We rent taping and packing modules by the week to firms that make displays, signs and flat-packed goods. We need a desktop module that lays strips of double-sided tape on flat parts and drops into a customer's line.

1. Volume is 100 a year. This is a middle-priced product: rental income must repay it, but it must not feel cheap.
2. Parts are flat, up to 300 x 100 mm, 20 mm thick and 5 kg. Nothing may grip or cover the taped face.
3. Tape is 15 mm wide and 0.6 mm thick, on 76 mm cores, adhesive outward. Rolls reach 130 mm across and 1.5 kg. Tape 25 mm wide will follow; changing the guides for it is acceptable.
4. Strips of any length from 50 to 270 mm, cut automatically, starting within 1 mm of the set place.
5. Press the tape down with about 60 N at 5 bar.
6. Lay at 500 mm/s.
7. Between strips, everything must clear the part by 20 mm.
8. The whole module must shift 150 mm across the line by hand, and lock.
9. Everything, including travel and hoses, fits in 700 mm width, 650 mm depth and 650 mm height. Mass is 30 kg at most. It bolts down with M6 screws from under the line's frame.
10. The line supplies 24 V DC (80 W for us), air at 4 to 6 bar and switched vacuum at 0.6 bar, both by 6 mm hose, and a start signal. It expects "done" back.
11. A stop button must remove drive power and air. Releasing it must not restart anything.
12. Units work among card dust and tape scraps, get knocked, and change customers often. A customer's fitter must be able to change the blade, grease the guides and tension the drive with hand tools, leaving the covers on.
13. The maker is a small machine-building shop. Tooling must pay for itself within one year's units, and one fitter assembles each module.

## Design

## From strip length to stroke and loads

The blade sits 36 mm of tape before the press roller's contact, and the new end is fed 4 mm past it. A 270 mm strip, with its tail rolled down, therefore needs 270 - 4 = 266 mm of travel. I give 304 mm between buffers; the home switch trips 5 mm before the left one.

Three load cases govern:
- 60 N upward at the roller, 131 mm in front of the bridge's centreline.
- A carriage of about 6.5 kg with a full roll (estimate) hitting a stop at 500 mm/s.
- Tape pull, which is only a few newtons.

## What moves, and how

| Choice | Option | At the brief's limits | Result |
|---|---|---|---|
| Travel | Part on a moving table | 5 kg at 3.3 m/s² needs 17 N, plus the tape's pull; friction gives 0.3 x (49 N weight + 18 N suction) = 20 N | Next to no margin |
| | Head on a bridge | Part stays still | Chosen |
| Drive | Screw, 10 mm lead | 500 mm/s is 3,000 rpm, too fast for a stepper with useful torque | Lost |
| | Belt, 100 mm a turn | 300 rpm | Chosen |
| Lift | Vertical slide | Tape path from a fixed reel changes by about the whole lift, over 20 mm | Lost |
| | Swinging arm, first roller on its pivot | Path changes by 19.3 mm x 0.20 rad = 3.9 mm | Chosen |

The swing has a price. Near the table the roller moves 2.4 mm sideways for each millimetre down, so part thickness affects where the strip starts.

## Holding a part without touching its top

The table has 168 holes of 1.5 mm on an 11.3 mm grid, over a milled chamber closed by a plate and gasket. Full coverage gives 168 x 1.77 mm² x 0.06 N/mm² = 18 N. Holes that the part leaves open must be taped over. The table's front tongue is 360 x 120 mm.

Table and bridge slide together on two 25 mm rods, with 195 mm between stops. A screw on each rod locks them.

## A bridge that survives knocks

The beam is a 12 mm plate, 127 mm wide. With 65 N at mid-span it sags 65 x 460³ / (48 x 69,000 x 18,288) = 0.10 mm. This ignores the motor pocket, which weakens it, and the steel rails, which stiffen it. Pressing in front of the beam also twists it, by 30 x 131² x 230 / (26,000 x 68,800) = 0.07 mm at the roller.

The buffers are 130 N/mm. The carriage's 0.81 J compresses one by 3.5 mm, at about 460 N. On bare 15 mm uprights with free tops that hit would push the bridge about 0.7 mm sideways, so each upright has a gusset.

Belt and rails run under a folded cover. Two webs pass through its slots to carry the head. The slots face upward, so some scraps will get in; the rail blocks have wipers, but both slots still need brush strips.

## Head height and swinging arm

A knob and M6 screw move the head 22 mm, 1 mm a turn, to suit part thickness. The arm turns on two bearings 20.5 mm apart, preloaded by a spacer that is faced 0.08 mm shorter than the gap. Without preload, 0.01 mm of play would become 0.01 x 249 / 20.5 = 0.12 mm at the roller.

The lift cylinder acts 94 mm from the pivot and the roller presses at 95 mm, so nearly all its force reaches the tape. It keeps 1 mm of stroke for pressing, so the head must be set to within that.

## Feeding and cutting sticky tape

A felt brake of 0.1 N m stops a full roll from 500 mm/s in 0.00425 kg m² x 7.7 rad/s / 0.1 N m = 0.33 s. The reel's own parts add about a tenth to that, and the felt's friction is a guess, so while laying the controller brakes the traverse at 1 m/s², which is 0.5 s from full speed; any harder and the reel could overrun. Braking takes 125 mm and speeding up 38 mm, and 40 mm of tape is already past the blade at the start, so only strips over about 203 mm reach 500 mm/s. A one-way knurled roller on a 20 mm slide pushes the tape; a clamp holds it while the slide returns. Two strokes bring the end 4 mm past the nip. Made before the return, both would leave it hanging about 16 mm over the part, where 20 mm is asked for. So the second waits until the head is back over the next strip's start and the start signal has come; till then the end stays 36 - 20 = 16 mm short of the roller's contact, and higher than the roller.

The blade's edge slants 3 mm over 31 mm. It shears about 0.6² / (2 x 0.097) = 1.9 mm² at once, against 9 mm² for a square edge. At an assumed 60 N/mm² that is 112 N instead of 540 N.

The feed roller and jaws, which touch adhesive in the nose, are PTFE-coated.

## Force needed against force available

| Axis | Needs | Has |
|---|---|---|
| Traverse | 6.5 kg x 0.5 m/s / 0.15 s = 22 N, plus drag | 38 N continuous, 75 N peak (1.2 N m / 15.9 mm) |
| Lift, 12 mm bore | Under 19 N, even with the arm's estimated 1.3 kg all at the roller | 34 N at 4 bar |
| Feed, 10 mm bore | About 16 N (estimate) | 31 N at 4 bar, before friction |
| Cutter, 20 mm bore | 112 N, as above | 157 N at 5 bar, 126 N at 4 bar, before friction; to be tested, and the edge slanted more if 4 bar falls short |
| Tape clamp, 8 mm bore | To be tested | 25 N at 5 bar, less its return spring |

Pressing puts 60 x 174.5 / 86 = 122 N on the front rail, whose blocks are rated at 11.4 kN.

## Pieces for a hundred units a year

| Pieces | Material | Process and what it asks |
|---|---|---|
| Table, uprights, beam, saddle, plates, arm, nose | Aluminium 6061-T6 | Milled, anodised; inside corners take the cutter's radius |
| Cover, tray, screen box, lid | Steel DC01, 1.5 mm | Laser-cut, folded, powder-coated; open corners |
| Valve bracket, socket plate | Aluminium 5052-H32 | Laser-cut; bracket folded |
| Reel hub, spindle, guide barrels | Aluminium 6061-T6 | Turned; bearing seats bored in one chucking |
| Axle, pivot stud, roller shafts | Stainless 303 | Turned |
| Roller flanges and caps | Acetal | Turned, pressed onto knurled barrels |
| Height nut, brake nut, press core | Brass C360 | Milled or turned |
| Blade, anvil, feed roller pin | Tool steel O1 | Laser-cut, milled or turned; hardened and ground |
| Press tyre | Silicone | Pressed round its core in a small two-part mould |
| Reel flange | Acrylic | Laser-cut; screws go in dry, on large washers |

Bought: NEMA 23 motor and driver, belt, pulleys, rails, ball bushes, cylinders, valves, energy chain and touch controller.

## Leads, hoses and the stop

One air hose and one multicore run through the chain to valves on the carriage. Short tubes drop from there to the cylinders. Supply and signals enter by two keyed sockets behind the left upright.

The stop button drops two relays in series and a dump valve. The driver loses its supply and all four cylinders vent. Only the start button brings the relays back. Once vented, the arm can sink under its own weight, onto a hand clearing tape below it. A pilot-operated check valve at the lift cylinder's raising port must hold it up, with a hand release for the little air it shuts in. Its place and its pilot tube, branched from the pressing side, have still to be worked out: the cylinder swings, and at the left buffer the flow control on that port already comes within about 30 mm of the screen box, where the leads come out. The model has no guard round the moving head and blade; the buyer must say what the line provides.

## Building it and keeping it running

1. Dowel and screw the uprights to the table; add gussets, vacuum plate, bushes, rods and feet.
2. Fit motor, idler and belt to the beam, then mount it. Add rails, stops and saddle.
3. Lower the cover; fit screen box, webs, top plate and height stage.
4. Hang the bench-built arm, then the reel. Finish with valves and chain.

With the tension block's two screws eased from below, a jack screw through the right upright tensions the belt. Holes in the cover's ends reach the grease nipples. Two screws release the blade; the anvil is then pushed onto the new one and tightened.

## Check against the brief

The model that follows still lacks the lift's check valve and the slots' brush strips, which must be in before it is released.

| Need | Verdict |
|---|---|
| 100 a year, middle price | No large tooling; not costed: unit cost against rent, the tyre mould's share over 100 units and one fitter's hours have still to be worked out |
| Part 300 x 100 x 20 mm | Met: tongue 360 x 120 mm, height range 22 mm |
| Part 5 kg, top face free | Met: it rests on the table, which rides on two bushes rated 980 N each, and is held from below |
| Roll 130 mm, 1.5 kg | Met: flange 145 mm, drum 75.5 mm for the core; 15 N at 30 mm puts under 3 N/mm² on the 12 mm axle |
| Tape 25 mm | To be tested: chute, blade and press roller take it; the ring roller and guide rollers must be changed |
| Strips 50 to 270 mm | Length met: 40 to about 300 mm; cutting to be tested |
| Start within 1 mm | To be tested; 0.4 mm of thickness scatter alone uses it up. The buyer must say how much parts vary; if by that much, the head needs a height sensor, so that the controller can shift the start |
| 60 N at 5 bar | 56 N from the cylinder plus the arm's weight; to be tested |
| 500 mm/s | Missed on strips under about 203 mm, which the braking keeps slower. A reel brake strong enough for stopping in 38 mm would lower that to 40 + 2 x 38 = 116 mm; about still shorter strips the buyer has yet to be asked. Over 203 mm, to be tested: the force is there, but the drive runs open loop |
| Clear by 20 mm | Met: the roller is the lowest point and clears by 23 mm. The new tape end comes down to about 16 mm only once the next strip is started, just before the arm lowers |
| Shift 150 mm and lock | 195 mm, met; locking force to be tested |
| 700 x 650 x 650 mm | Met: about 630 x 575 x 580 mm over all travel and hoses |
| 30 kg | 26 kg estimated; to be weighed |
| M6 from below; line services | Met: two M6 threads 12 mm deep in each foot, 6 mm push-in fittings for air and vacuum, sockets for 24 V, start and "done" |
| 80 W | Met on budget: (2 A drive + 0.6 A control + 0.2 A valves and sensors) x 24 V = 67 W |
| Stop and restart | Power, air and restart met by the circuit; to be tested. Holding the vented arm up: missed |
| Service with covers on | Met |
| Dust and knocks | To be tested; the open slots are the weak spot |

design.py (build123d, millimetres) builds the pieces and their assembly, and ends with product, the parts list, where each made piece names the folder of its shop programs. Its other words: bodies: what moves as one, the first standing still; joins: how the copies of a body hold; joints: a tree, each at 0 in the pose drawn; stops: copies that meet at the end of a range; loops: pins that close a linkage; couples: gears, screws, belts and cables; followers: pushed along until they touch; cables: drawn only; order: each copy with the way it comes from, and how far; show: about six seconds of the product at work; stands: false if it is held, hung or bolted down; mounted: what a wall, door or bench holds; carries: the load of its use; yearly: how many are made in a year; spec: the ratings, loads, sizes and flows of such a product; drives: what moves each axis; tools: tool points with their payload. Part 1 of 4:

FILE: design.py
"""Tape applicator gantry, rail module: a taping head travels along a bridge over a vacuum table."""
from math import acos, atan2, cos, degrees, hypot, pi, radians, sin, tan

from build123d import *


# The way a face looks. A hole goes in against it, and a screw's head lies on it.
ZP, ZN, XP, XN, YP, YN = Rot(0, 0, 0), Rot(180, 0, 0), Rot(0, 90, 0), Rot(0, -90, 0), Rot(-90, 0, 0), Rot(90, 0, 0)
ABOVE, BELOW = (Align.CENTER, Align.CENTER, Align.MIN), (Align.CENTER, Align.CENTER, Align.MAX)
SIDES = (-1, 1)


def on(face, points, frame=Location()):
    return [frame * Pos(*point) * face for point in points]


def level(points, z):
    return [(x, y, z) for x, y in points]


def corners(dx, dy, x=0, y=0):
    return [(x + i * dx / 2, y + k * dy / 2) for i in SIDES for k in SIDES]


def row(count, pitch, middle=0):
    return [middle + (k - (count - 1) / 2) * pitch for k in range(count)]


def ring(count, radius, start=0):
    return [(radius * cos(radians(start + k * 360 / count)), radius * sin(radians(start + k * 360 / count))) for k in range(count)]


# ---- Standard sizes
PITCH = {3: 0.5, 4: 0.7, 5: 0.8, 6: 1, 8: 1.25, 10: 1.5}
CLEARANCE = {3: 3.4, 4: 4.5, 5: 5.5, 6: 6.6, 8: 8.2, 10: 10.5}
COUNTERBORE = {3: 6.2, 4: 7.6, 5: 9.2, 6: 11}
KEY, SUNK_KEY = {3: 2.5, 4: 3, 5: 4, 6: 5}, {3: 2, 4: 2.5, 5: 3}  # ISO 4762 and ISO 10642 sockets
CAP_HEAD = {3: 5.5, 4: 7, 5: 8.5, 6: 10}  # ISO 4762
BUTTON_HEAD = {3: (5.7, 1.65, 2), 4: (7.6, 2.2, 2.5), 5: (9.5, 2.75, 3), 10: (17.5, 5.5, 6)}  # ISO 7380: across, high, socket
SUNK_HEAD = 2.24  # ISO 10642: head over thread
NYLOC = {6: (10, 5.2, 7), 10: (16, 8.4, 11.4)}  # ISO 7040: across flats, thread, height
CLIP, CLIP_PLAY = {6: (12, 0.7)}, 0.05  # DIN 6799 by groove: across, thick
BIG_BEARING, SMALL_BEARING = (12, 24, 6), (8, 16, 5)  # 6901, 688
CLINCH_HOLE, CLINCH_D, CLINCH_H, CLINCH_SHANK = 4.2, 6.3, 1.5, 0.9  # M3 self-clinching nut
WASHER_D, WASHER_T, WASHER_BORE, WAVE_T = 12, 1.6, 6.4, 0.5
BIG_WASHER, SHIM = {4: (4.3, 12, 1), 5: (5.3, 15, 1)}, (12, 18, 1)  # ISO 7093, DIN 988: bore, across, thick
SHOULDER = {4: (3, 4, 6, 3), 6: (5, 9.5, 10, 4.5)}  # shoulder screws: thread, its length, head across and high
SHOULDER_D, SHOULDER_THREAD = 6, SHOULDER[6][0]  # ISO 7379
CLUTCH, NIP_BUSH = (4, 8, 6), (4, 8, 4)  # HF0406 roller clutch, sintered bush
LEAD_IN = 0.5
SLIP = 0.02  # off a shaft that is pushed into its seat
PLAY = 0.04  # off a shaft that slides or turns
BIG_SEAT, SMALL_SEAT = BIG_BEARING[1] - 0.01, SMALL_BEARING[1] - 0.01  # M7, for the outer rings
PRESS = 0.08  # on a knurled barrel that an acetal ring is pressed onto
TIGHT = 0.02  # off a seat that a pin or a clutch is pressed into
SHEET, SHEET_R = 1.5, 1.5  # covers: thickness, inside bend radius

# Profile rails: rail width, height, hole pitch, screw, depth of its head, height over the block, gap under it,
# block width, length, steel length, block holes along, across and deep
RAIL_15 = dict(w=15, h=15, pitch=60, screw=4, sink=5.3, top=28, gap=4.3, wide=34, long=61.4, steel=39.4, along=26, across=26, deep=5)
RAIL_12 = dict(w=12, h=8, pitch=25, screw=3, sink=4.5, top=13, gap=3, wide=27, long=45.4, steel=32.4, along=20, across=20, deep=3.5)
RAIL_9 = dict(w=9, h=6.5, pitch=20, screw=3, sink=3.5, top=10, gap=2, wide=20, long=28.9, steel=18.9, along=10, across=15, deep=3)

# ---- Rods and feet
ROD_D, ROD_L, ROD_X, ROD_Z, ROD_FRONT = 25, 350, 190, 40, -178
FOOT_W, FOOT_H, FOOT_T, TOE_REACH, TOE_H, TOE_R = 44, 60, 20, 44, 20, 4.5
FOOT_BOLTS = (-10, 32)  # M6 from below, through the line's frame
BUSH_W, BUSH_L, BUSH_H, BUSH_WING, BUSH_SEAT, BUSH_Y = 76, 67, 51.5, 42, 26, 34.5  # housed ball bush SC25
BUSH_HOLES, BUSH_BORE, BUSH_RECESS = corners(54, 50), 40, 4
SEAL_T, SEAL_LIP, SEAL_SQUEEZE = 3, 1, 0.9
LOCK_W, LOCK_L, LOCK_H, LOCK_Y, LOCK_PITCH = 50, 24, 44, 104, 32

# ---- Table
TABLE_Z, TABLE_T = ROD_Z + BUSH_SEAT, 15
TABLE_TOP = TABLE_Z + TABLE_T
SPAN, TABLE_BACK, TONGUE_W, TONGUE_L, TABLE_R = 490, 130, 360, 120, 5.5
SUCTION_D, SUCTION_PITCH, SUCTION_COLUMNS, SUCTION_ROWS, SUCTION_Y = 1.5, 11.3, 24, 7, -64.5
PLENUM_L, PLENUM_W, PLENUM_DEEP, PLENUM_R = 272, 79, 10, 9
VACUUM_L, VACUUM_W, VACUUM_T, GASKET_T, GASKET_SQUEEZE = 300, 107, 8, 1.5, 0.25
VACUUM_Z = TABLE_Z - GASKET_T + GASKET_SQUEEZE - VACUUM_T
VACUUM_HOLES = [(x, y) for x in row(5, 71.5) for y in row(2, 93)]
VACUUM_PORT, VACUUM_REACH, G18_D, G18_PITCH, G18_STUD = (-120, 0), 12, 9.73, 0.907, 7  # G1/8

# ---- Uprights
UPRIGHT_T, UPRIGHT_W, UPRIGHT_H = 15, 120, 283
UPRIGHT_X, MIDDLE_Y = (SPAN - UPRIGHT_T) / 2, UPRIGHT_W / 2
UPRIGHT_BOLTS, UPRIGHT_DOWELS, DOWEL_D, DOWEL_L = row(3, 45), row(2, 45), 5, 16
EDGE_HOLES = row(3, 37, 219)  # M4 in both edges, over the table
GUSSET_T, GUSSET_FOOT, GUSSET_TIP, GUSSET_H = 12, 35, 11, 187
GUSSET_HOLES, GUSSET_HEEL = (50, 120), 26
DRIVER_Y, DRIVER_H, DRIVER_HOLES, DRIVER_BASE = -23.5, 162, row(2, 86), 3  # on the upright
TIE_Y, TIE_HS, TIE_REACH, TIE_R = -53, (84, 124), 21, 11  # cable ties on the upright
WING_TIE = (-UPRIGHT_X, 71.5)  # under the table: it keeps the cables outside the foot's way
DUMP_Y, DUMP_H, DUMP_HOLES = 28, 214, [(x, 9) for x in row(2, 35)]  # dump valve on the upright's outer face
DUMP_L, DUMP_W, DUMP_T, DUMP_PILOT, DUMP_COIL, DUMP_DEEP, DUMP_SCREW_L = 44, 27, 18, 12, 26, 8, 25  # 3/2, G1/8
INNER_X = SPAN / 2 - UPRIGHT_T

# ---- Bridge
BEAM_Z, BEAM_T = TABLE_TOP + UPRIGHT_H, 12
BEAM_TOP = BEAM_Z + BEAM_T
COVER_L, COVER_W, COVER_H, COVER_TOP = 500, 130, 64, 426
BEAM_W = COVER_W - 2 * SHEET
COVER_SCREWS = row(3, 230)
SLOT_L, SLOT_W, SLOT_YS = 436, 9, (-39, 20)
TRAY_L, TRAY_W, TRAY_H, CHAIN_Y = 426, 41, 15, 124.5
RAIL_L, RAIL_YS, RAIL_HOLES = 460, row(2, 86), 8
NIPPLE_Z, GREASE_HOLE = 20, 10  # the blocks' grease nipples over the beam, and the holes in line with them in the cover's ends
PULLEY_X, PULLEY_TEETH, BELT_PITCH, BELT_W, BELT_Z = 200, 20, 5, 15, 387  # HTD 5M, 900 long
PULLEY_R = PULLEY_TEETH * BELT_PITCH / (2 * pi)
BELT_ROOT, BELT_BACK, TOOTH_R, TOOTH_H = PULLEY_R - 0.57, PULLEY_R + 1.17, 1.4, 2
PULLEY_FACE, PULLEY_RIM_D, PULLEY_RIM_T = 17, 36, 1.5
MOTOR_S, MOTOR_L, MOTOR_FRONT, MOTOR_REAR, MOTOR_PILOT, MOTOR_SHAFT, MOTOR_FLAT = 56.4, 56, 5, 14, 38.1, 8, 3.5  # NEMA 23
MOTOR_HOLES = corners(47.14, 47.14)  # NEMA 23
MOTOR_SHAFT_L, MOTOR_FLAT_L = 24, 15  # NEMA 23
MOTOR_SUNK, MOTOR_POCKET, MOTOR_POCKET_R = 6, 60, 6.5  # in the beam, so that the belt runs 17 from the motor's face
TENSION_L, TENSION_W, TENSION_H, TENSION_HOLES, TENSION_WAY = 52, 32, 20, row(2, 34), 6
TENSION_BOSS_D, TENSION_BOSS_H, JACK_Y = 16, BEAM_T + 0.5, 11  # the jack screw draws the belt to 40 N a run
IDLER_RACE_D, IDLER_RACE_L = 15, 21
STOP_T, STOP_W, STOP_H, STOP_HOLES = 12, 36, 42, row(2, 25)
BUFFER_D, BUFFER_H, BUFFER_STUD = 16, 15, 8  # 130 N/mm: it stops the carriage from 500 mm/s in 4 mm
SENSOR_AT, SENSOR_HOLES, SENSOR_BASE = (-157.5, 4), row(2, 19), 3  # it trips 5 before the left buffer

# ---- Carriage
CAR_X, STROKE = -82, 304
SADDLE_X = -62  # from the carriage's middle: over the press roller, and the head stops short of the screen box
TRAVEL = tuple(s * STROKE / 2 - CAR_X - SADDLE_X for s in SIDES)
BLOCK_XS = row(2, 62)
SADDLE_L, SADDLE_W, SADDLE_T, SADDLE_Z = 124, 123, 12, BEAM_TOP + RAIL_15["top"]
BLOCK_HOLES = [p for x in BLOCK_XS for y in RAIL_YS for p in corners(RAIL_15["along"], RAIL_15["across"], x, y)]
GRIP_L, GRIP_H, GRIP_HOLES = 21, 25, row(2, 10)
GRIP_LEG, GRIP_BRIDGE, FIN_T, FIN_H, BACKING_T = 9, 13, 3, 21.5, 8
GRIP_Y, BACKING_Y = -BELT_ROOT + GRIP_LEG / 2 + 1, -BELT_BACK - BACKING_T / 2
STOP_X, BUFFER_Z = (STROKE + SADDLE_L + STOP_T) / 2 + BUFFER_H, RAIL_15["top"] + SADDLE_T / 2
WEB_X, WEB_L, WEB_T, WEB_H, WEB_HOLES = -29, 52, 7, 14, row(2, 40)
TOP_W, TOP_T, TOP_FRONT, TOP_BACK = 110, 12, -69, 30
TOP_Z = SADDLE_Z + SADDLE_T + WEB_H

# ---- Energy chain, 18 x 25
LINK_PITCH, LINK_H, LINK_W, LINK_SIDE, LINK_BAR, LINK_PIN, LINK_BEND = 31, 23, 35, 2, 2.5, 6, 48
CHAIN_START, CHAIN_LOWER, CHAIN_BOW, CHAIN_UPPER = -123, 7, (14, 52, 90, 130, 158), 6
CHAIN_HEADINGS = [0] * CHAIN_LOWER + list(CHAIN_BOW) + [180] * CHAIN_UPPER
CHAIN_PINS = [(CHAIN_START, COVER_TOP + SHEET + LINK_H / 2)]
for heading in CHAIN_HEADINGS:
    CHAIN_PINS.append((CHAIN_PINS[-1][0] + LINK_PITCH * cos(radians(heading)), CHAIN_PINS[-1][1] + LINK_PITCH * sin(radians(heading))))
ANCHOR_L, ANCHOR_HOLES, ANCHOR_Y = 29, (15.5, 23.5), 7.5

# ---- Valve bracket, valve bank and terminals: x from the carriage's middle, heights from the top plate
BRACKET_T, BRACKET_Y, POST_X, POST_W, BRACKET_FOOT, SHELF_L = 4, 48, -26, 36, 23, 94
BRACKET_H = CHAIN_PINS[-1][1] - LINK_H / 2 - TOP_Z - TOP_T
BRACKET_HOLES = [(x, -17) for x in row(2, 20, POST_X)]
BANK_X, BANK_H, BANK_L, BANK_W, BANK_T, BANK_HOLES = -8, 61, 64, 50, 20, row(2, 50)
VALVE_XS, VALVE_W, VALVE_T, VALVE_L, COIL_L = row(4, 11), 10.4, 18, 47, 30
*VALVE_PORTS, SPARE_PORT = [(x, y) for x in VALVE_XS for y in (-10, 4)]
SILENCER_D, SILENCER_L, SILENCER_YS, SUPPLY_REACH = 15, 21, row(2, 30), 27
TERMINAL_X, TERMINAL_H, TERMINAL_HOLES, TERMINAL_POLES, TERMINAL_PITCH = 62, 70, row(2, 12), 6, 5

# ---- Height stage: x from the carriage's middle, y up from the top plate's upper face, z toward the front
STAGE = Pos(CAR_X, MIDDLE_Y + TOP_FRONT, TOP_Z + TOP_T) * YN
FRONT_H, FRONT_T, FRONT_HOLES, NOTCH_W, NOTCH_H = 97, 10, [(x, -TOP_T / 2) for x in row(2, 60)], 36, 8
HEIGHT_RAIL_L, HEIGHT_RAIL_XS, HEIGHT_RAIL_HOLES, HEIGHT_TRAVEL = 75, row(2, 54), 3, 22
CAP_L, CAP_H, CAP_T, CAP_Y, CAP_HOLES = 84, 12, 12.5, -15, row(2, 60)
HEIGHT_RAIL_Y = CAP_Y - CAP_H / 2 - HEIGHT_RAIL_L / 2
HEIGHT_BLOCK_Y = CAP_Y - CAP_H / 2 - HEIGHT_TRAVEL - RAIL_12["long"] / 2
LEAD_D, LEAD_L, LEAD_Z = 6, 135, 16.5
NUT_L, NUT_H, NUT_T, NUT_Y, NUT_HOLES = 41, 14, 12.5, -111, row(2, 32)
KNOB_D, KNOB_H, KNOB_NECK, KNOB_GAP, KNOB_THREAD, KNOB_SET = 32, 33.5, 2.5, 0.6, 20, 10
KNOB_Y = CAP_Y + CAP_H / 2 + KNOB_GAP
LEAD_TOP = NUT_Y - NUT_H / 2 - NYLOC[6][2] + LEAD_L

# ---- Head plate: from the arm's pivot on its front face, x right, y up, z toward the front
HEAD_T, PIVOT_X, PIVOT_Y = 10, 50, -124
HEAD = STAGE * Pos(PIVOT_X, PIVOT_Y, FRONT_T + RAIL_12["top"] + HEAD_T)
HEAD_OUTLINE = [(-108, -18), (-38, -18), (-26, -27), (8, -27), (20, -10), (20, 16), (-6, 37), (-6, 80), (-108, 80)]
HEAD_R, REEL_AT, REEL_LOBE = 6, (-69, 84), 24
HEAD_BLOCK_HOLES = [p for x in HEIGHT_RAIL_XS for p in corners(RAIL_12["across"], RAIL_12["along"], x - PIVOT_X, HEIGHT_BLOCK_Y - PIVOT_Y)]
HEAD_NUT_HOLES = [(x - PIVOT_X, NUT_Y - PIVOT_Y) for x in NUT_HOLES]
SPIGOT_D, SPIGOT_L, STUD_TAP, SHAFT_TAP = 10, 5, (5, 13), (5, 11)

# ---- Reel: z from the head plate
REEL = HEAD * Pos(*REEL_AT) * Rot(0, 0, -2)
BRAKE_THREAD, BRAKE_THREAD_L, AXLE_NECK_D, AXLE_SEAT = 16, 8, 14, 17  # M16 x 1
AXLE_TAP, AXLE_SHORT = (5, 10.5), 0.2  # the end screw clamps the inner rings
BRAKE_NUT_D, BRAKE_NUT_T, BRAKE_NUT_Z = 28, 3, 0.5
SPRING_D, SPRING_WIRE, SPRING_L, SPRING_FREE, SPRING_COILS = 21, 1.4, 8.5, 18.5, 2
FELT_T, BRAKE_PIN, BRAKE_PIN_D, BRAKE_PIN_L, BRAKE_PIN_OUT, BRAKE_EYE = 2, (16, -14), 4, 24, 14.5, 4.1
HUB_Z = BRAKE_NUT_Z + BRAKE_NUT_T + SPRING_L + SHEET + FELT_T
HUB_BOSS_D, HUB_LIP_D, DRUM_D, DRUM_Z, DRUM_T = 34, 21, 75.5, 22, 9  # seat for a 76 mm (3 inch) core
DETENT_D, DETENT_L, DETENT_BALL, DETENT_OUT = 5, 9, 4, 0.5  # ball plungers that grip the core, which presses them in by half their stroke
FLANGE_D, FLANGE_T, FLANGE_HOLES = 145, 3, ring(4, 27, 20)
DISC_T, DISC_HOLES, SPINDLE_D, SPINDLE_L = 5, ring(4, 31, 45), 25, 35
CORE_D, CORE_WALL, ROLL_D, TAPE_W, TAPE_T = 76, 3, 96, 15, 0.6
BAR_L, BAR_W, BAR_T, BAR_HOLE_D, BAR_HOLES = 160, 34, 4, 25, (-63, -33, 33, 63)
BAR_Z = DRUM_Z + TAPE_W
CLAMP_L, CLAMP_T, CLAMP_HOLES = 36, 23, corners(25, 25)
LEVER_L, LEVER_STUD, LEVER_HUB, LEVER_SEAT, LEVER_HUB_H, LEVER_H = 40, 25, 12, 4, 16, 22  # clamping lever M5 x 25

# ---- Arm: from the pivot on its front face, x across, -y down its length, z toward the front
ARM_ANGLE, ARM_W, ARM_T, ARM_GAP, ARM_BOSS_D, ARM_BOSS_T = 23.5, 46, 12, 5, 44, 2
ARM = HEAD * Pos(0, 0, ARM_GAP + ARM_T) * Rot(0, 0, -ARM_ANGLE)
WING_X, WING_TOP, WING_END, ARM_END, SPARE_HOLE = -38, -158, -209, -239, (0, -101)
PRESS_AT, EAR_R, PRESS_D, PRESS_L, PRESS_CORE_D, PRESS_PIN, PRESS_PIN_L = (4.5, -248.6), 5.5, 14, 36.6, 8, 4, 50
CORE_Z, TYRE_Z = 0.2, 0.8  # from the arm to the brass core, and from that to the tyre
COLLAR_D = 15  # bears on a 6901's inner ring alone
RING_D, RING_L, RING_Z, RING_CAP_D, RING_CAP_T, RING_SLOT = 38, 18, 2.5, 25, 4, 2
PIVOT_D, PIVOT_FLANGE_T, PIVOT_SPAN, PIVOT_HOLES = 30, 3, 20.5, ring(3, 18.5, 30)  # the arm's hub, and from bearing to bearing in it
PIVOT_BACK = -ARM_T - PIVOT_FLANGE_T
PIVOT_FRONT = PIVOT_BACK + PIVOT_SPAN + BIG_BEARING[2]
PRELOAD = 0.08  # off the spacer, which is faced to suit: the cap takes up the play of the hub's bearings
STUD_BASE_D, STUD_BASE_T, RING_ROOM = 22, 1.5, 0.5
RING_BEARING_Z = PIVOT_FRONT + SHIM[2]
RING_SLOT_ANGLE = 30
RING_CAP_Z, RING_CAP_THREAD, RING_CAP_STUD, RELIEF_D, RELIEF_L = RING_Z + RING_L + 0.5, 6, 9, 4.4, 2
RING_CAP_TAP = (RING_CAP_THREAD, RING_CAP_STUD + 1.5)
ROLLERS = [(-14, -49), (-2, -141)]
BARREL_D, BARREL_L, BARREL_Z, SHAFT_COLLAR_D = 28, 25, 1.5, 10.5
SHAFT_GROOVE, SHAFT_TIP = 6, 2  # for a DIN 6799 clip
GUIDE_D, GUIDE_T, GUIDE_Z = 38, 3, 20.5
UPPER_CAP, LOWER_CAP = (41, GUIDE_Z, 10.5), (35, GUIDE_Z + GUIDE_T, 14)  # across, from, long
CAP_ROOM = 2.5  # in a cap, over the shaft's end

# ---- Lift cylinder, bore 12
LIFT_PIN, LIFT_EYE, LIFT_Z, LIFT_STROKE = (-95, -8), (-31, -115), 10.8, 19
LIFT_W, LIFT_T, LIFT_L, LIFT_TAIL, LIFT_PORTS, EYE_T = 22, 18, 50, 6, (9, 29), 11.4
REED_W, REED_L, LIFT_GROOVES, CUTTER_GROOVES = 3, 18, row(2, 13), row(2, 12)  # reed switches
LIFT_BLOCK = [(-26, -92), (-13, -92), (-13, -122), (-23, -136), (-35, -136), (-38, -116)]
LIFT_BLOCK_T, LIFT_BLOCK_HOLES = 12, [(-18, -100), (-18, -118)]
EYE_X, EYE_Y, _ = (Rot(0, 0, -ARM_ANGLE) * Pos(*LIFT_EYE)).position
LIFT_REACH = hypot(EYE_X - LIFT_PIN[0], EYE_Y - LIFT_PIN[1])
LIFT = HEAD * Pos(*LIFT_PIN, LIFT_Z) * Rot(0, 0, degrees(atan2(EYE_Y - LIFT_PIN[1], EYE_X - LIFT_PIN[0])))

# ---- Nose, cutter, tape clamp and feed
NOSE_LEFT, NOSE_RIGHT, NOSE_TOP, NOSE_END, NOSE_H, CHEEK_T = -5, 22, -161, -237, 37, 6
CHUTE_X, CHUTE_GAP, WALL_T, WALL_END, BROW_L, POST_TOP, POST_L, NOSE_R = 11.5, 1.5, 5.5, -220.5, 9, -229.5, 7, 5.5
NOSE_HOLES = [(2, NOSE_TOP - BROW_L / 2), (CHUTE_X - WALL_T / 2, -200), (3, POST_TOP - POST_L / 2)]
TAPE_Z = DRUM_Z + TAPE_W / 2 - ARM_GAP - ARM_T
CUTTER_X, CUTTER_Y, CUTTER_L, CUTTER_W, CUTTER_H, CUTTER_STROKE = -9, -190, 29, 37, 34, 10  # bore 20
CUTTER_HOLES, CUTTER_PORTS = [(-CUTTER_L / 2, y) for y in row(2, 27)], row(2, 22)
CUTTER_PLUG, CUTTER_RAIL_L = (-5, -7), 23
CUTTER = ARM * Pos(CUTTER_X, CUTTER_Y, CUTTER_H / 2)
HOLDER_GAP, HOLDER_T, HOLDER_W, HOLDER_UP, HOLDER_DOWN, HOLDER_FOOT, HOLDER_HEEL = 0.5, 4, 33, 14, 31, 22.5, 11  # the slide's table
BLADE_T, BLADE_W, BLADE_L, BLADE_SHEAR, BLADE_BEVEL, BLADE_HOLES = 1.5, 31, 38, 3, 25, [(7, y) for y in row(2, 18)]
BLADE = CUTTER * Pos(HOLDER_GAP + HOLDER_T - HOLDER_FOOT, -HOLDER_DOWN) * YN
SHEAR_GAP = 0.02  # an oil film: with the blade out, the anvil is pushed onto it and screwed tight
ANVIL_W, ANVIL_L, ANVIL_H, ANVIL_HOLES, ANVIL_RELIEF = NOSE_RIGHT - CHUTE_X - CHUTE_GAP, 13, NOSE_H - 0.2, row(2, 7), 1.5
HORN_L, HORN_H, HORN_R = 6, 4, 0.5
ANVIL_AT = (NOSE_RIGHT - ANVIL_W / 2, CUTTER_Y - HOLDER_DOWN + SHEAR_GAP + ANVIL_L / 2)
JAW_W, JAW_L, FLUTE_W, FLUTE_DEEP, FLUTES = 8, 13, 1.5, 0.5, row(14, 2, TAPE_Z + 4)
JAWS = [(CHUTE_X + CHUTE_GAP + JAW_W / 2, NOSE_TOP - JAW_L / 2), (NOSE_RIGHT - JAW_W / 2, NOSE_END + JAW_L / 2)]
PINCH_X, PINCH_L, PINCH_W, PINCH_H, PINCH_PIN, PINCH_PORT = -14, 22, 11, 20, 5, -15  # bore 8
PINCH_STROKE = 3  # as far as the jaw: the cylinder has 4
PINCH_HOLES = [(x, 0) for x in row(2, 12, -PINCH_L / 2)]
PINCH = ARM * Pos(PINCH_X, NOSE_HOLES[0][1], TAPE_Z)
FEED_X, FEED_Y, FEED_Z, FEED_D, FEED_L, FEED_PORTS, FEED_STROKE = 30.5, -94, 9.5, 12, 66, (7, 42), 20  # bore 10
FEED_NOSE_D, FEED_NOSE_L, FEED_ROD, ROD_NUT_T = 8, 15, 4, 2.2  # M8 x 1
FEED = ARM * Pos(FEED_X, FEED_Y, FEED_Z)
MOUNT_T, MOUNT_W, MOUNT_LEG, MOUNT_TOP, MOUNT_HOLES = 10, 14, 8, 17, row(2, 6, -ARM_T / 2)
FEED_RAIL_L, FEED_RAIL_Y, FEED_RAIL_HOLES, FEED_BLOCK_Y = 56, -190, 2, -176.5
SLIDE_L, SLIDE_T, SLIDE_BACK, SLIDE_STEP, SLIDE_FRONT, SLIDE_LIP, SLIDE_SINK = 35, 12, -12, 11, 35, 8, 4.5
SLIDE = ARM * Pos(ARM_W / 2 + RAIL_9["top"], FEED_BLOCK_Y, -ARM_T / 2)
SLIDE_HOLES, COUPLING_L = corners(RAIL_9["along"], RAIL_9["across"]), 35
SLIDE_X = ARM_W / 2 + RAIL_9["top"]
ROCKER_X, ROCKER_Y, ROCKER_SEAT, ROCKER_W, ROCKER_L, ROCKER_PIN, ROCKER_HUB = 28, -165, 20, 7, 21, 4, 6
ROCKER_R, THUMB_L, NIP_ROOM = 3.2, 20, 1
NIP_D, NIP_PIN_L, NIP_HEAD, NIP_PRESS, END_PLAY = 12, 16, (6, 2), 0.03, 0.1  # the one-way feed roller
NIP_AT = (CHUTE_X + TAPE_T + NIP_D / 2 - ROCKER_X, -16)  # from the rocker's pivot
ROCKER = ARM * Pos(ROCKER_X, ROCKER_Y, ROCKER_SEAT + END_PLAY)
PLUNGER_AT = (SLIDE_T, -6.5, ROCKER_SEAT + ROCKER_HUB / 2 + ARM_T / 2)
PLUNGER_NOSE, PLUNGER_WAY = 3, (-1.7, 0.8)  # its stroke, in and out from where the tape holds it

# ---- Screen box: from the middle of its left face, x toward the back, y up, z into the box
BOX_L, BOX_H, BOX_T, BOX_Z = 150, 120, 45, 288
BOX = Pos(-SPAN / 2, -BOX_L / 2, BOX_Z) * Plane.YZ.location
BOX_POSTS, BOX_SLOT, BOX_SLOT_AT, SLOT_R, GROMMET_T = corners(133, 104), (69, 13), (-4.5, -19.5), 3, 1
SCREEN_AT, BEZEL, SCREEN_BODY, SCREEN_HOLES = (-2.5, 11), (119, 80, 11), (102, 70, 21), corners(111, 60)  # 4.3 inch panel
BOARD_L, BOARD_W, BOARD_T, BOARD_Z, BOARD_HOLES = 96, 62, 1.6, 25, corners(88, 54)
PLUGS = {"carriage": (-28, -26), "home": (-10, -26), "driver": (0, -25.5), "supply": (9, -25.5), "dump": (18, -26),
         "controller": (-4, 25), "stop": (26, 25), "start": (-32, 25)}  # their middles on the board
STOP_AT, START_AT, PANEL_HOLE = (-18, -44.5), (-46, -44.5), 16.2  # 16 mm buttons

# ---- Socket plate behind the left upright: from its middle screw, z toward the front
SOCKETS = Pos(-UPRIGHT_X, UPRIGHT_W, TABLE_TOP + EDGE_HOLES[1]) * YN
SOCKET_PLATE_W, SOCKET_PLATE_H, SOCKET_X, SOCKET_YS, SOCKET_T = 48, 94, 25, (26, -2), 3  # GX16


# ---------------------------------------------------------------- Features
def block(x0, x1, y0, y1, z0, z1, mode=Mode.ADD):
    with Locations(((x0 + x1) / 2, (y0 + y1) / 2, (z0 + z1) / 2)):
        Box(abs(x1 - x0), abs(y1 - y0), abs(z1 - z0), mode=mode)


def step(d, z0, z1, mode=Mode.ADD):
    with Locations((0, 0, (z0 + z1) / 2)):
        Cylinder(d / 2, abs(z1 - z0), mode=mode)


def bore(d, z0, z1):
    step(d, z0, z1, Mode.SUBTRACT)


def hexagon(flats, z0, z1, mode=Mode.ADD):
    with BuildSketch(Plane.XY.offset(z0)) as section:
        RegularPolygon(flats / 2, 6, major_radius=False)
    extrude(section.sketch, amount=z1 - z0, mode=mode)


def rims(*circles):
    """The round edges about the z axis with these diameters and heights."""
    return [e for e in edges().filter_by(GeomType.CIRCLE) for d, z in circles
            if abs(2 * e.radius - d) < 0.001 and (e.arc_center - Vector(0, 0, z)).length < 0.001]


def near(*points):
    """The corners of the sketch that lie nearest to these points."""
    return [vertices().sort_by_distance((*point, 0))[0] for point in points]


def drilled(d, depth, places):
    with Locations(places):
        Cylinder(d / 2, depth, align=BELOW, mode=Mode.SUBTRACT)


def coned(d, inner, places):
    with Locations(places):
        Cone(inner / 2, d / 2, (d - inner) / 2, align=BELOW, mode=Mode.SUBTRACT)


def reamed(d, depth, places):
    drilled(d, depth, places)
    coned(d + 2 * LEAD_IN, d, places)


def tapped(size, depth, places):
    """A blind thread, with its core drilled on for the tap's lead."""
    drilled(size, depth, places)
    drilled(size - PITCH[size], depth + 2 * PITCH[size], places)


def counterbored(size, sink, depth, places):
    drilled(CLEARANCE[size], depth, places)
    drilled(COUNTERBORE[size], sink, places)


def countersunk(size, depth, places):
    drilled(CLEARANCE[size], depth, places)
    coned(SUNK_HEAD * size, CLEARANCE[size], places)


def flange(place, width, height, ears=(0, 0), t=SHEET, r=SHEET_R):
    """A square bend and its leg. At the place x leaves the sheet's outer face, and z is the way the leg stands."""
    with BuildPart() as leg:
        with BuildSketch(Plane.XZ):
            with Locations((0, r + t)):
                Circle(r + t)
                Circle(r, mode=Mode.SUBTRACT)
            Rectangle(r + t, r + t, align=(Align.MIN, Align.MIN), mode=Mode.INTERSECT)
        extrude(amount=width / 2, both=True)
        block(r, r + t, -width / 2 - ears[0], width / 2 + ears[1], r + t, height)
    add(place * leg.part)


BEND = SHEET + SHEET_R
SEAM = 0.5  # between the legs at a box's corner


# ---------------------------------------------------------------- Base
def make_foot():
    with BuildPart() as foot:
        with BuildSketch():
            Polygon((-FOOT_W / 2, 0), (TOE_REACH, 0), (TOE_REACH, TOE_H), (FOOT_W / 2, TOE_H), (FOOT_W / 2, FOOT_H), (-FOOT_W / 2, FOOT_H), align=None)
            fillet(near((FOOT_W / 2, TOE_H)), TOE_R)
            fillet(near((TOE_REACH, TOE_H), (FOOT_W / 2, FOOT_H), (-FOOT_W / 2, FOOT_H)), 1)
        extrude(amount=FOOT_T / 2, both=True)
        reamed(ROD_D, FOOT_T, on(ZP, [(0, ROD_Z, FOOT_T / 2)]))
        coned(ROD_D + 2 * LEAD_IN, ROD_D, on(ZN, [(0, ROD_Z, -FOOT_T / 2)]))
        drilled(4, FOOT_W / 2, on(XN, [(-FOOT_W / 2, ROD_Z, 0)]))
        tapped(6, 12, on(YN, [(x, 0, 0) for x in FOOT_BOLTS]))
    return foot.part


def make_lock_block():
    with BuildPart() as lock:
        Box(LOCK_W, LOCK_L, LOCK_H, align=BELOW)
        reamed(ROD_D + 0.1, LOCK_L, on(YN, [(0, -LOCK_L / 2, -BUSH_SEAT)]))
        drilled(6, BUSH_SEAT, [ZP])
        tapped(5, 9, on(ZP, [(x, 0, 0) for x in row(2, LOCK_PITCH)]))
    return lock.part


TABLE_BOLTS = [(s * UPRIGHT_X, MIDDLE_Y + y) for s in SIDES for y in UPRIGHT_BOLTS]
TABLE_DOWELS = [(s * UPRIGHT_X, MIDDLE_Y + y) for s in SIDES for y in UPRIGHT_DOWELS]
TABLE_BUSH_HOLES = [(s * ROD_X + x, BUSH_Y + y) for s in SIDES for x, y in BUSH_HOLES]
TABLE_LOCK_HOLES = [(x, LOCK_Y) for s in SIDES for x in row(2, LOCK_PITCH, s * ROD_X)]
TABLE_HEEL_HOLES = [(s * (INNER_X - GUSSET_HEEL), MIDDLE_Y) for s in SIDES]
TABLE_VACUUM_HOLES = [(x, SUCTION_Y + y) for x, y in VACUUM_HOLES]
SINK = {3: 4, 4: 4.5, 5: 5.5, 6: 6.5}  # usual depth of a counterbore


def make_table():
    with BuildPart() as table:
        with BuildSketch():
            Rectangle(SPAN, TABLE_BACK, align=(Align.CENTER, Align.MIN))
            Rectangle(TONGUE_W, TONGUE_L, align=(Align.CENTER, Align.MAX))
            fillet(near((-TONGUE_W / 2, 0), (TONGUE_W / 2, 0)), TABLE_R)  # the cutter's radius
        extrude(amount=TABLE_T)
        with BuildSketch():
            with Locations((0, SUCTION_Y)):
                RectangleRounded(PLENUM_L, PLENUM_W, PLENUM_R)
        extrude(amount=PLENUM_DEEP, mode=Mode.SUBTRACT)
        tapped(4, 8, on(ZN, level(TABLE_VACUUM_HOLES, 0)))
        tapped(4, 9, on(ZN, level([WING_TIE], 0)))
        tapped(6, 9.5, on(ZN, level(TABLE_BUSH_HOLES, 0)))
        counterbored(6, SINK[6], TABLE_T, on(ZN, level(TABLE_BOLTS, 0)))
        counterbored(5, SINK[5], TABLE_T, on(ZN, level(TABLE_HEEL_HOLES, 0)) + on(ZP, level(TABLE_LOCK_HOLES, TABLE_T)))
        drilled(CLEARANCE[6], TABLE_T, on(ZP, [(s * ROD_X, LOCK_Y, TABLE_T) for s in SIDES]))
        reamed(DOWEL_D - TIGHT, DOWEL_L / 2, on(ZP, level(TABLE_DOWELS, TABLE_T)))
        with Locations((0, SUCTION_Y, TABLE_T)):
            with GridLocations(SUCTION_PITCH, SUCTION_PITCH, SUCTION_COLUMNS, SUCTION_ROWS):
                Hole(SUCTION_D / 2, TABLE_T)
    return table.part


def make_gasket():
    with BuildPart() as gasket:
        with BuildSketch():
            RectangleRounded(VACUUM_L, VACUUM_W, 3)
            RectangleRounded(PLENUM_L, PLENUM_W, PLENUM_R, mode=Mode.SUBTRACT)
            with Locations(VACUUM_HOLES):
                Circle(CLEARANCE[4] / 2, mode=Mode.SUBTRACT)
        extrude(amount=GASKET_T)
    return gasket.part


def make_vacuum_plate():
    with BuildPart() as plate:
        with BuildSketch():
            RectangleRounded(VACUUM_L, VACUUM_W, 3)
            with Locations(VACUUM_PORT):
                Circle(G18_D / 2, mode=Mode.SUBTRACT)
        extrude(amount=VACUUM_T)
        countersunk(4, VACUUM_T, on(ZN, level(VACUUM_HOLES, 0)))
    return plate.part


DUMP_SEAT = Plane((-UPRIGHT_T / 2, DUMP_Y, DUMP_H), x_dir=(0, 0, -1), z_dir=(-1, 0, 0)).location
JACK_SEAT = Pos(-UPRIGHT_T / 2, -JACK_Y, UPRIGHT_H - TENSION_H / 2) * XN


def make_upright():
    """Its inner face looks to +x. Left and right are the same piece."""
    with BuildPart() as upright:
        Box(UPRIGHT_T, UPRIGHT_W, UPRIGHT_H, align=ABOVE)
        for face, z, seat in ((ZN, 0, DOWEL_D + SLIP), (ZP, UPRIGHT_H, DOWEL_D - TIGHT)):
            tapped(6, 16, on(face, [(0, y, z) for y in UPRIGHT_BOLTS]))
            reamed(seat, DOWEL_L / 2 + 1, on(face, [(0, y, z) for y in UPRIGHT_DOWELS]))
        for face, y in ((YN, -UPRIGHT_W / 2), (YP, UPRIGHT_W / 2)):
            tapped(4, 10, on(face, [(0, y, z) for z in EDGE_HOLES]))
        counterbored(5, SINK[5], UPRIGHT_T, on(XN, [(-UPRIGHT_T / 2, 0, z) for z in GUSSET_HOLES]))
        tapped(4, 9, on(XP, [(UPRIGHT_T / 2, DRIVER_Y, DRIVER_H + z) for z in DRIVER_HOLES] + [(UPRIGHT_T / 2, TIE_Y, z) for z in TIE_HS]))
        tapped(3, 8, on(ZP, level(DUMP_HOLES, 0), DUMP_SEAT))
        counterbored(4, SINK[4], UPRIGHT_T, [JACK_SEAT])
    return upright.part


def make_gusset():
    with BuildPart() as gusset:
        with BuildSketch():
            Polygon((0, 0), (GUSSET_FOOT, 0), (GUSSET_TIP, GUSSET_H), (0, GUSSET_H), align=None)
        extrude(amount=GUSSET_T / 2, both=True)
        tapped(5, 12, on(XN, [(0, y, 0) for y in GUSSET_HOLES]) + on(YN, [(GUSSET_HEEL, 0, 0)]))
    return gusset.part


def make_socket_plate():
    with BuildPart() as plate:
        with BuildSketch():
            with Locations((SOCKET_PLATE_W / 2 - UPRIGHT_T / 2, 0)):
                RectangleRounded(SOCKET_PLATE_W, SOCKET_PLATE_H, 3)
            with Locations([(0, z - EDGE_HOLES[1]) for z in EDGE_HOLES]):
                Circle(CLEARANCE[4] / 2, mode=Mode.SUBTRACT)
            with Locations([(SOCKET_X, y) for y in SOCKET_YS]):
                Circle(PANEL_HOLE / 2, mode=Mode.SUBTRACT)
        extrude(amount=-SOCKET_T)
    return plate.part


# ---------------------------------------------------------------- Bridge
BEAM_RAIL_HOLES = [(x, y) for y in RAIL_YS for x in row(RAIL_HOLES, RAIL_15["pitch"])]
BEAM_MOTOR_HOLES = [(x - PULLEY_X, y) for x, y in MOTOR_HOLES]
BEAM_TENSION_HOLES = [(PULLEY_X + x, 0) for x in TENSION_HOLES]
BEAM_SENSOR_HOLES = [(SENSOR_AT[0] + x, SENSOR_AT[1]) for x in SENSOR_HOLES]
BEAM_STOP_HOLES = [(s * STOP_X, y) for s in SIDES for y in STOP_HOLES]
BEAM_BOLTS = [(s * UPRIGHT_X, y) for s in SIDES for y in UPRIGHT_BOLTS]


def make_beam():
    with BuildPart() as beam:
        with BuildSketch():
            Rectangle(SPAN, BEAM_W)
            with Locations((PULLEY_X, 0)):
                SlotCenterToCenter(TENSION_WAY, TENSION_BOSS_D + 0.2, mode=Mode.SUBTRACT)
        extrude(amount=BEAM_T)
        with BuildSketch():
            with Locations((-PULLEY_X, 0)):
                RectangleRounded(MOTOR_POCKET, MOTOR_POCKET, MOTOR_POCKET_R)
        extrude(amount=MOTOR_SUNK, mode=Mode.SUBTRACT)
        reamed(MOTOR_PILOT + 0.1, BEAM_T, on(ZN, [(-PULLEY_X, 0, MOTOR_SUNK)]))
        drilled(5, BEAM_T, on(ZN, level(BEAM_MOTOR_HOLES + BEAM_STOP_HOLES, 0)))
        drilled(4, BEAM_T, on(ZN, level(BEAM_RAIL_HOLES + BEAM_TENSION_HOLES, 0)))
        drilled(3, BEAM_T, on(ZN, level(BEAM_SENSOR_HOLES, 0)))
        drilled(CLEARANCE[6], BEAM_T, on(ZN, level([SENSOR_AT], 0)))  # for the sensor's lead
        counterbored(6, SINK[6], BEAM_T, on(ZP, level(BEAM_BOLTS, BEAM_T)))
        reamed(DOWEL_D + SLIP, DOWEL_L / 2, on(ZN, [(s * UPRIGHT_X, y, 0) for s in SIDES for y in UPRIGHT_DOWELS]))
        for face, y in ((YN, -BEAM_W / 2), (YP, BEAM_W / 2)):
            tapped(4, 8, on(face, [(x, y, BEAM_T / 2) for x in COVER_SCREWS]))
    return beam.part


def make_tension_block():
    """Its boss reaches through the beam and carries the idler, so the belt is tensioned from outside, with the idler's bolt left tight."""
    with BuildPart() as tensioner:
        with BuildSketch():
            RectangleRounded(TENSION_L, TENSION_W, 2)
            with Locations([(x, 0) for x in TENSION_HOLES]):
                SlotCenterToCenter(TENSION_WAY, CLEARANCE[4], mode=Mode.SUBTRACT)
        extrude(amount=-TENSION_H)
        step(TENSION_BOSS_D, 0, TENSION_BOSS_H)
        bore(CLEARANCE[10], -TENSION_H, TENSION_BOSS_H)
        tapped(4, 15, on(XP, [(TENSION_L / 2, JACK_Y, -TENSION_H / 2)]))
    return tensioner.part


def make_stop_block():
    """Its buffer looks to +x, and meets the saddle's end square on."""
    with BuildPart() as stop:
        Box(STOP_T, STOP_W, STOP_H, align=ABOVE)
        counterbored(5, SINK[5], STOP_H, on(ZP, [(0, y, STOP_H) for y in STOP_HOLES]))
        drilled(5, STOP_T, on(XP, [(STOP_T / 2, 0, BUFFER_Z)]))
    return stop.part


COVER_SCREW_Z = BEAM_Z + BEAM_T / 2


def make_bridge_cover():
    """The top's outer face lies on z = 0."""
    length, width = COVER_L - 2 * BEND, COVER_W - 2 * BEND
    with BuildPart() as cover:
        with BuildSketch():
            Rectangle(length, width)
            with Locations([(0, y) for y in SLOT_YS]):
                RectangleRounded(SLOT_L, SLOT_W, 2, mode=Mode.SUBTRACT)
        extrude(amount=-SHEET)
        for turn in (0, 180):
            flange(ZN * Rot(0, 0, turn) * Pos(length / 2, 0), width, COVER_H, (SHEET_R - SEAM,) * 2)
            flange(ZN * Rot(0, 0, turn + 90) * Pos(width / 2, 0), length, COVER_H, (BEND, BEND))  # open corners
        for face, y in ((YN, -COVER_W / 2), (YP, COVER_W / 2)):
            drilled(5, SHEET, on(face, [(x, y, COVER_SCREW_Z - COVER_TOP) for x in COVER_SCREWS]))
        for face, x in ((XN, -COVER_L / 2), (XP, COVER_L / 2)):
            drilled(GREASE_HOLE, SHEET, on(face, [(x, y, BEAM_TOP + NIPPLE_Z - COVER_TOP) for y in RAIL_YS]))
    return cover.part


TRAY_HOLES = [(CHAIN_START - x, ANCHOR_Y) for x in ANCHOR_HOLES]


def make_chain_tray():
    with BuildPart() as tray:
        Box(TRAY_L, TRAY_W - 2 * BEND, SHEET, align=ABOVE)
        for turn in (90, 270):
            flange(Rot(0, 0, turn) * Pos(TRAY_W / 2 - BEND, 0), TRAY_L, TRAY_H)
        drilled(CLINCH_HOLE, SHEET, on(ZN, level(TRAY_HOLES, 0)))
    return tray.part


# ---------------------------------------------------------------- Carriage
TOP_WEB_HOLES = [(WEB_X + x, y) for y in SLOT_YS for x in WEB_HOLES]
SADDLE_WEB_HOLES = [(x - SADDLE_X, y) for x, y in TOP_WEB_HOLES]
SADDLE_GRIP_HOLES = [(x, y) for y in (GRIP_Y, BACKING_Y) for x in GRIP_HOLES]
GRIP_GROOVES = row(4, BELT_PITCH)


def make_saddle():
    with BuildPart() as saddle:
        with BuildSketch():
            RectangleRounded(SADDLE_L, SADDLE_W, 3)
        extrude(amount=SADDLE_T)
        counterbored(4, SINK[4], SADDLE_T, on(ZP, level(BLOCK_HOLES + SADDLE_GRIP_HOLES, SADDLE_T)))
        drilled(4, SADDLE_T, on(ZP, level(SADDLE_WEB_HOLES, SADDLE_T)))
    return saddle.part


def make_belt_grip():
    """Its grooves take the belt's teeth, and its fin breaks the home sensor's beam."""
    fin = SENSOR_AT[1]
    with BuildPart() as grip:
        block(-GRIP_L / 2, GRIP_L / 2, -BELT_ROOT, GRIP_LEG - BELT_ROOT, -GRIP_H, 0)
        block(-GRIP_L / 2, GRIP_L / 2, -BELT_ROOT, fin, -GRIP_BRIDGE, 0)
        block(-GRIP_L / 2, GRIP_L / 2, fin - FIN_T / 2, fin + FIN_T / 2, -FIN_H, 0)
        with Locations([(x, -BELT_ROOT, 0) for x in GRIP_GROOVES]):
            Box(2 * TOOTH_R + 0.2, 2 * (TOOTH_H + 0.1), GRIP_H, align=BELOW, mode=Mode.SUBTRACT)
        tapped(4, 10, on(ZP, [(x, GRIP_Y, 0) for x in GRIP_HOLES]))
    return grip.part


def make_belt_backing():
    with BuildPart() as backing:
        Box(GRIP_L, BACKING_T, GRIP_H, align=BELOW)
        tapped(4, 10, on(ZP, [(x, 0, 0) for x in GRIP_HOLES]))
    return backing.part


def make_web():
    with BuildPart() as web:
        with BuildSketch():
            RectangleRounded(WEB_L, WEB_T, 2)
            with Locations([(x, 0) for x in WEB_HOLES]):
                Circle(CLEARANCE[4] / 2, mode=Mode.SUBTRACT)
        extrude(amount=WEB_H)
    return web.part


TOP_BRACKET_HOLES = [(x, BRACKET_Y - MIDDLE_Y + y) for x, y in BRACKET_HOLES]


def make_top_plate():
    with BuildPart() as plate:
        block(-TOP_W / 2, TOP_W / 2, TOP_FRONT, TOP_BACK, 0, TOP_T)
        counterbored(4, SINK[4], TOP_T, on(ZP, level(TOP_WEB_HOLES, TOP_T)))
        drilled(4, TOP_T, on(ZP, level(TOP_BRACKET_HOLES, TOP_T)))
        tapped(5, 13, on(YN, [(x, TOP_FRONT, TOP_T + y) for x, y in FRONT_HOLES]))
    return plate.part


SHELF_HOLES = [(CHAIN_PINS[-1][0] - CAR_X - x, CHAIN_Y + ANCHOR_Y - BRACKET_Y) for x in ANCHOR_HOLES]
BRACKET_BANK_HOLES = [(BANK_X + x, BANK_H) for x in BANK_HOLES]
BRACKET_TERMINAL_HOLES = [(TERMINAL_X + x, TERMINAL_H) for x in TERMINAL_HOLES]


def make_valve_bracket():
    """Its foot lies on z = 0 and its upright's front face on y = 0."""
    bend, top = 2 * BRACKET_T, TERMINAL_H + 5
    with BuildPart() as bracket:
        with BuildSketch(Plane.XZ):
            with Locations((POST_X, BRACKET_H / 2)):
                Rectangle(POST_W, BRACKET_H - 2 * bend)
            with Locations((BANK_X, top)):
                RectangleRounded(BANK_L + 6, BANK_W - 10, 2, align=(Align.CENTER, Align.MAX))
            with Locations((BANK_X, top)):
                Rectangle(TERMINAL_X + 14 - BANK_X, 16, align=(Align.MIN, Align.MAX))
            with Locations(BRACKET_BANK_HOLES):
                Circle(CLEARANCE[4] / 2, mode=Mode.SUBTRACT)
            with Locations(BRACKET_TERMINAL_HOLES):
                Circle(CLEARANCE[3] / 2, mode=Mode.SUBTRACT)
        extrude(amount=-BRACKET_T)
        flange(Plane((POST_X, BRACKET_T, bend), (0, 0, -1), (0, -1, 0)).location, POST_W, BRACKET_FOOT + BRACKET_T, t=BRACKET_T, r=BRACKET_T)
        flange(Plane((POST_X, 0, BRACKET_H - bend), (0, 0, 1), (0, 1, 0)).location, POST_W, SHELF_L, t=BRACKET_T, r=BRACKET_T)
        drilled(5, BRACKET_T, on(ZN, level(BRACKET_HOLES, 0)))
        drilled(3, BRACKET_T, on(ZP, level(SHELF_HOLES, BRACKET_H)))
    return bracket.part


# ---------------------------------------------------------------- Height stage and head plate
FRONT_RAIL_HOLES = [(x, y) for x in HEIGHT_RAIL_XS for y in row(HEIGHT_RAIL_HOLES, RAIL_12["pitch"], HEIGHT_RAIL_Y)]


def make_front_plate():
    with BuildPart() as plate:
        with BuildSketch():
            Rectangle(TOP_W, FRONT_H, align=(Align.CENTER, Align.MAX))
            RectangleRounded(NOTCH_W, 2 * NOTCH_H, 5.5, mode=Mode.SUBTRACT)
        extrude(amount=FRONT_T)
        counterbored(5, SINK[5], FRONT_T, on(ZP, level(FRONT_HOLES, FRONT_T)))
        drilled(3, FRONT_T, on(ZP, level(FRONT_RAIL_HOLES, FRONT_T)))
        drilled(4, FRONT_T, on(ZP, [(x, CAP_Y, FRONT_T) for x in CAP_HOLES]))
    return plate.part


def make_thrust_bar():
    with BuildPart() as bar:
        Box(CAP_L, CAP_H, CAP_T, align=ABOVE)
        counterbored(4, SINK[4], CAP_T, on(ZP, [(x, 0, CAP_T) for x in CAP_HOLES]))
        reamed(LEAD_D + 0.1, CAP_H, on(YP, [(0, CAP_H / 2, LEAD_Z - FRONT_T)]))
    return bar.part

NUT_MOUTH = Pos(0, NUT_H / 2, LEAD_Z - FRONT_T - RAIL_12["top"]) * YP


def make_height_nut():
    with BuildPart() as nut:
        Box(NUT_L, NUT_H, NUT_T, align=BELOW)
        drilled(4, NUT_T, on(ZP, [(x, 0, 0) for x in NUT_HOLES]))
        drilled(LEAD_D, NUT_H, [NUT_MOUTH])
    return nut.part


def make_knob():
    with BuildPart() as knob:
        step(WASHER_D, 0, KNOB_NECK)
        step(KNOB_D, KNOB_NECK, KNOB_H)
        chamfer(rims((KNOB_D, KNOB_NECK), (KNOB_D, KNOB_H)), 1)
        tapped(LEAD_D, KNOB_THREAD, [ZN])
        drilled(4, KNOB_D / 2, on(XN, [(-KNOB_D / 2, 0, KNOB_SET)]))
    return knob.part


def make_head_plate():
    with BuildPart() as plate:
        with BuildSketch():
            Polygon(*HEAD_OUTLINE, align=None)
            with Locations(REEL_AT):
                Circle(REEL_LOBE / 2)
            fillet([v for v in vertices() if v.Y < REEL_AT[1]], HEAD_R)
        extrude(amount=-HEAD_T)
        reamed(SPIGOT_D, SPIGOT_L + 0.5, on(ZP, level([(0, 0), REEL_AT], 0)))
        countersunk(5, HEAD_T, on(ZN, level([(0, 0), REEL_AT], -HEAD_T)))
        counterbored(3, 5, HEAD_T, on(ZP, level(HEAD_BLOCK_HOLES, 0)))
        counterbored(4, SINK[4], HEAD_T, on(ZP, level(HEAD_NUT_HOLES, 0)))
        drilled(SHOULDER_THREAD, HEAD_T, on(ZP, level([LIFT_PIN], 0)))
        reamed(BRAKE_PIN_D - TIGHT, HEAD_T, [Pos(*REEL_AT) * Pos(*BRAKE_PIN)])
    return plate.part


# ---------------------------------------------------------------- Reel
REEL_WASHER_Z = AXLE_SEAT + 2 * BIG_BEARING[2]
AXLE_END = REEL_WASHER_Z - AXLE_SHORT
DETENTS = [Rot(0, 0, a) * Pos(DRUM_D / 2, 0, DRUM_T / 2) * XP for a in range(0, 360, 90)]


def make_reel_axle():
    journal, spigot = BIG_BEARING[0] - SLIP, SPIGOT_D - SLIP
    with BuildPart() as axle:
        step(spigot, -SPIGOT_L, 0)
        step(BRAKE_THREAD, 0, BRAKE_THREAD_L)
        step(AXLE_NECK_D, BRAKE_THREAD_L, AXLE_SEAT)
        step(journal, AXLE_SEAT, AXLE_END)
        chamfer(rims((spigot, -SPIGOT_L), (BRAKE_THREAD, 0), (BRAKE_THREAD, BRAKE_THREAD_L), (journal, AXLE_END)), LEAD_IN)
        tapped(*STUD_TAP, on(ZN, [(0, 0, -SPIGOT_L)]))
        tapped(*AXLE_TAP, on(ZP, [(0, 0, AXLE_END)]))
    return axle.part


def make_brake_nut():
    with BuildPart() as nut:
        step(BRAKE_NUT_D, 0, BRAKE_NUT_T)
        chamfer(nut.edges().filter_by(GeomType.CIRCLE), LEAD_IN)
        bore(BRAKE_THREAD, 0, BRAKE_NUT_T)
    return nut.part


def make_brake_spring():
    """The coil's outline at its fitted length: 10 mm of preload gives 26 N, and the felt brakes with 0.1 N m."""
    with BuildPart() as spring:
        step(SPRING_D, 0, SPRING_L)
        bore(SPRING_D - 2 * SPRING_WIRE, 0, SPRING_L)
    return spring.part


def make_brake_washer():
    """Its ear rides on a pin in the head plate, so that the felt slips on it and the spring and nut take no torque."""
    with BuildPart() as washer:
        with BuildSketch():
            Circle(HUB_BOSS_D / 2)
            SlotCenterPoint([v / 2 for v in BRAKE_PIN], BRAKE_PIN, 10)
            Circle((AXLE_NECK_D + 0.4) / 2, mode=Mode.SUBTRACT)
            with Locations(BRAKE_PIN):
                Circle(BRAKE_EYE / 2, mode=Mode.SUBTRACT)
        extrude(amount=SHEET)
    return washer.part


def make_brake_felt():
    with BuildPart() as felt:
        step(HUB_BOSS_D, 0, FELT_T)
        bore(AXLE_NECK_D + 0.5, 0, FELT_T)
    return felt.part


def make_reel_hub():
    """z = 0 is the face that the flange lies on."""
    with BuildPart() as hub:
        step(HUB_BOSS_D, HUB_Z - DRUM_Z, 0)
        step(DRUM_D, 0, DRUM_T)
        bore(HUB_LIP_D, HUB_Z - DRUM_Z, DRUM_T)
        bore(BIG_SEAT, AXLE_SEAT - DRUM_Z, DRUM_T)
        chamfer(rims((BIG_SEAT, DRUM_T), (DRUM_D, DRUM_T), (HUB_BOSS_D, HUB_Z - DRUM_Z)), LEAD_IN)
        drilled(4, DRUM_T, on(ZP, level(FLANGE_HOLES + DISC_HOLES, DRUM_T)))
        drilled(DETENT_D - TIGHT, DETENT_L + 1.5, DETENTS)
    return hub.part


def make_reel_flange():
    with BuildPart() as disc:
        with BuildSketch():
            Circle(FLANGE_D / 2)
            Circle(HUB_BOSS_D / 2 + 0.15, mode=Mode.SUBTRACT)
            with Locations(FLANGE_HOLES):
                Circle(CLEARANCE[4] / 2, mode=Mode.SUBTRACT)
        extrude(amount=-FLANGE_T)
    return disc.part


def make_reel_spindle():
    """Its pilot holds the outer rings of the hub's bearings."""
    pilot, pilot_z, shaft = BIG_SEAT - SLIP, REEL_WASHER_Z - DRUM_Z - DRUM_T, SPINDLE_D - PLAY
    with BuildPart() as spindle:
        step(pilot, pilot_z, 0)
        step(DRUM_D, 0, DISC_T)
        step(shaft, DISC_T, SPINDLE_L)
        bore(HUB_LIP_D - 1, pilot_z, pilot_z + 4.5)
        chamfer(rims((pilot, pilot_z)), LEAD_IN)
        chamfer(rims((DRUM_D, DISC_T), (shaft, SPINDLE_L)), 1)
        countersunk(4, DISC_T, on(ZP, level(DISC_HOLES, DISC_T)))
    return spindle.part


def make_retaining_bar():
    with BuildPart() as bar:
        with BuildSketch():
            RectangleRounded(BAR_W, BAR_L, 3)
            Circle(SPINDLE_D / 2 + 0.25, mode=Mode.SUBTRACT)
            with Locations([(0, y) for y in BAR_HOLES]):
                Circle(BAR_HOLE_D / 2, mode=Mode.SUBTRACT)
            with Locations(CLAMP_HOLES):
                Circle(3 / 2, mode=Mode.SUBTRACT)
        extrude(amount=BAR_T)
    return bar.part


def make_bar_clamp():
    with BuildPart() as clamp:
        with BuildSketch():
            RectangleRounded(CLAMP_L, BAR_W, 2)
        extrude(amount=CLAMP_T)
        reamed(SPINDLE_D, CLAMP_T, on(ZP, [(0, 0, CLAMP_T)]))
        coned(SPINDLE_D + 2 * LEAD_IN, SPINDLE_D, [ZN])
        counterbored(3, 6.5, CLAMP_T, on(ZP, level(CLAMP_HOLES, CLAMP_T)))
        drilled(5, CLAMP_L / 2, on(XP, [(CLAMP_L / 2, 0, CLAMP_T / 2)]))
    return clamp.part


# ---------------------------------------------------------------- Arm and rollers
ARM_M3_HOLES = NOSE_HOLES + [(x, y + dy) for x, y in [ANVIL_AT] + JAWS for dy in ANVIL_HOLES] + [(PINCH_X + x, NOSE_HOLES[0][1]) for x, _ in PINCH_HOLES]
ARM_M4_HOLES = LIFT_BLOCK_HOLES + [(CUTTER_X + x, CUTTER_Y + y) for x, y in CUTTER_HOLES]
ARM_RAIL_HOLES = row(FEED_RAIL_HOLES, RAIL_9["pitch"], FEED_RAIL_Y)


def toe(right, end):
    """The outline that arm and cheek share round the press roller's pin."""
    x, y = PRESS_AT
    return [(NOSE_LEFT, end), (x - EAR_R, y), (x + EAR_R, y), (x + EAR_R, end), (right, end)]
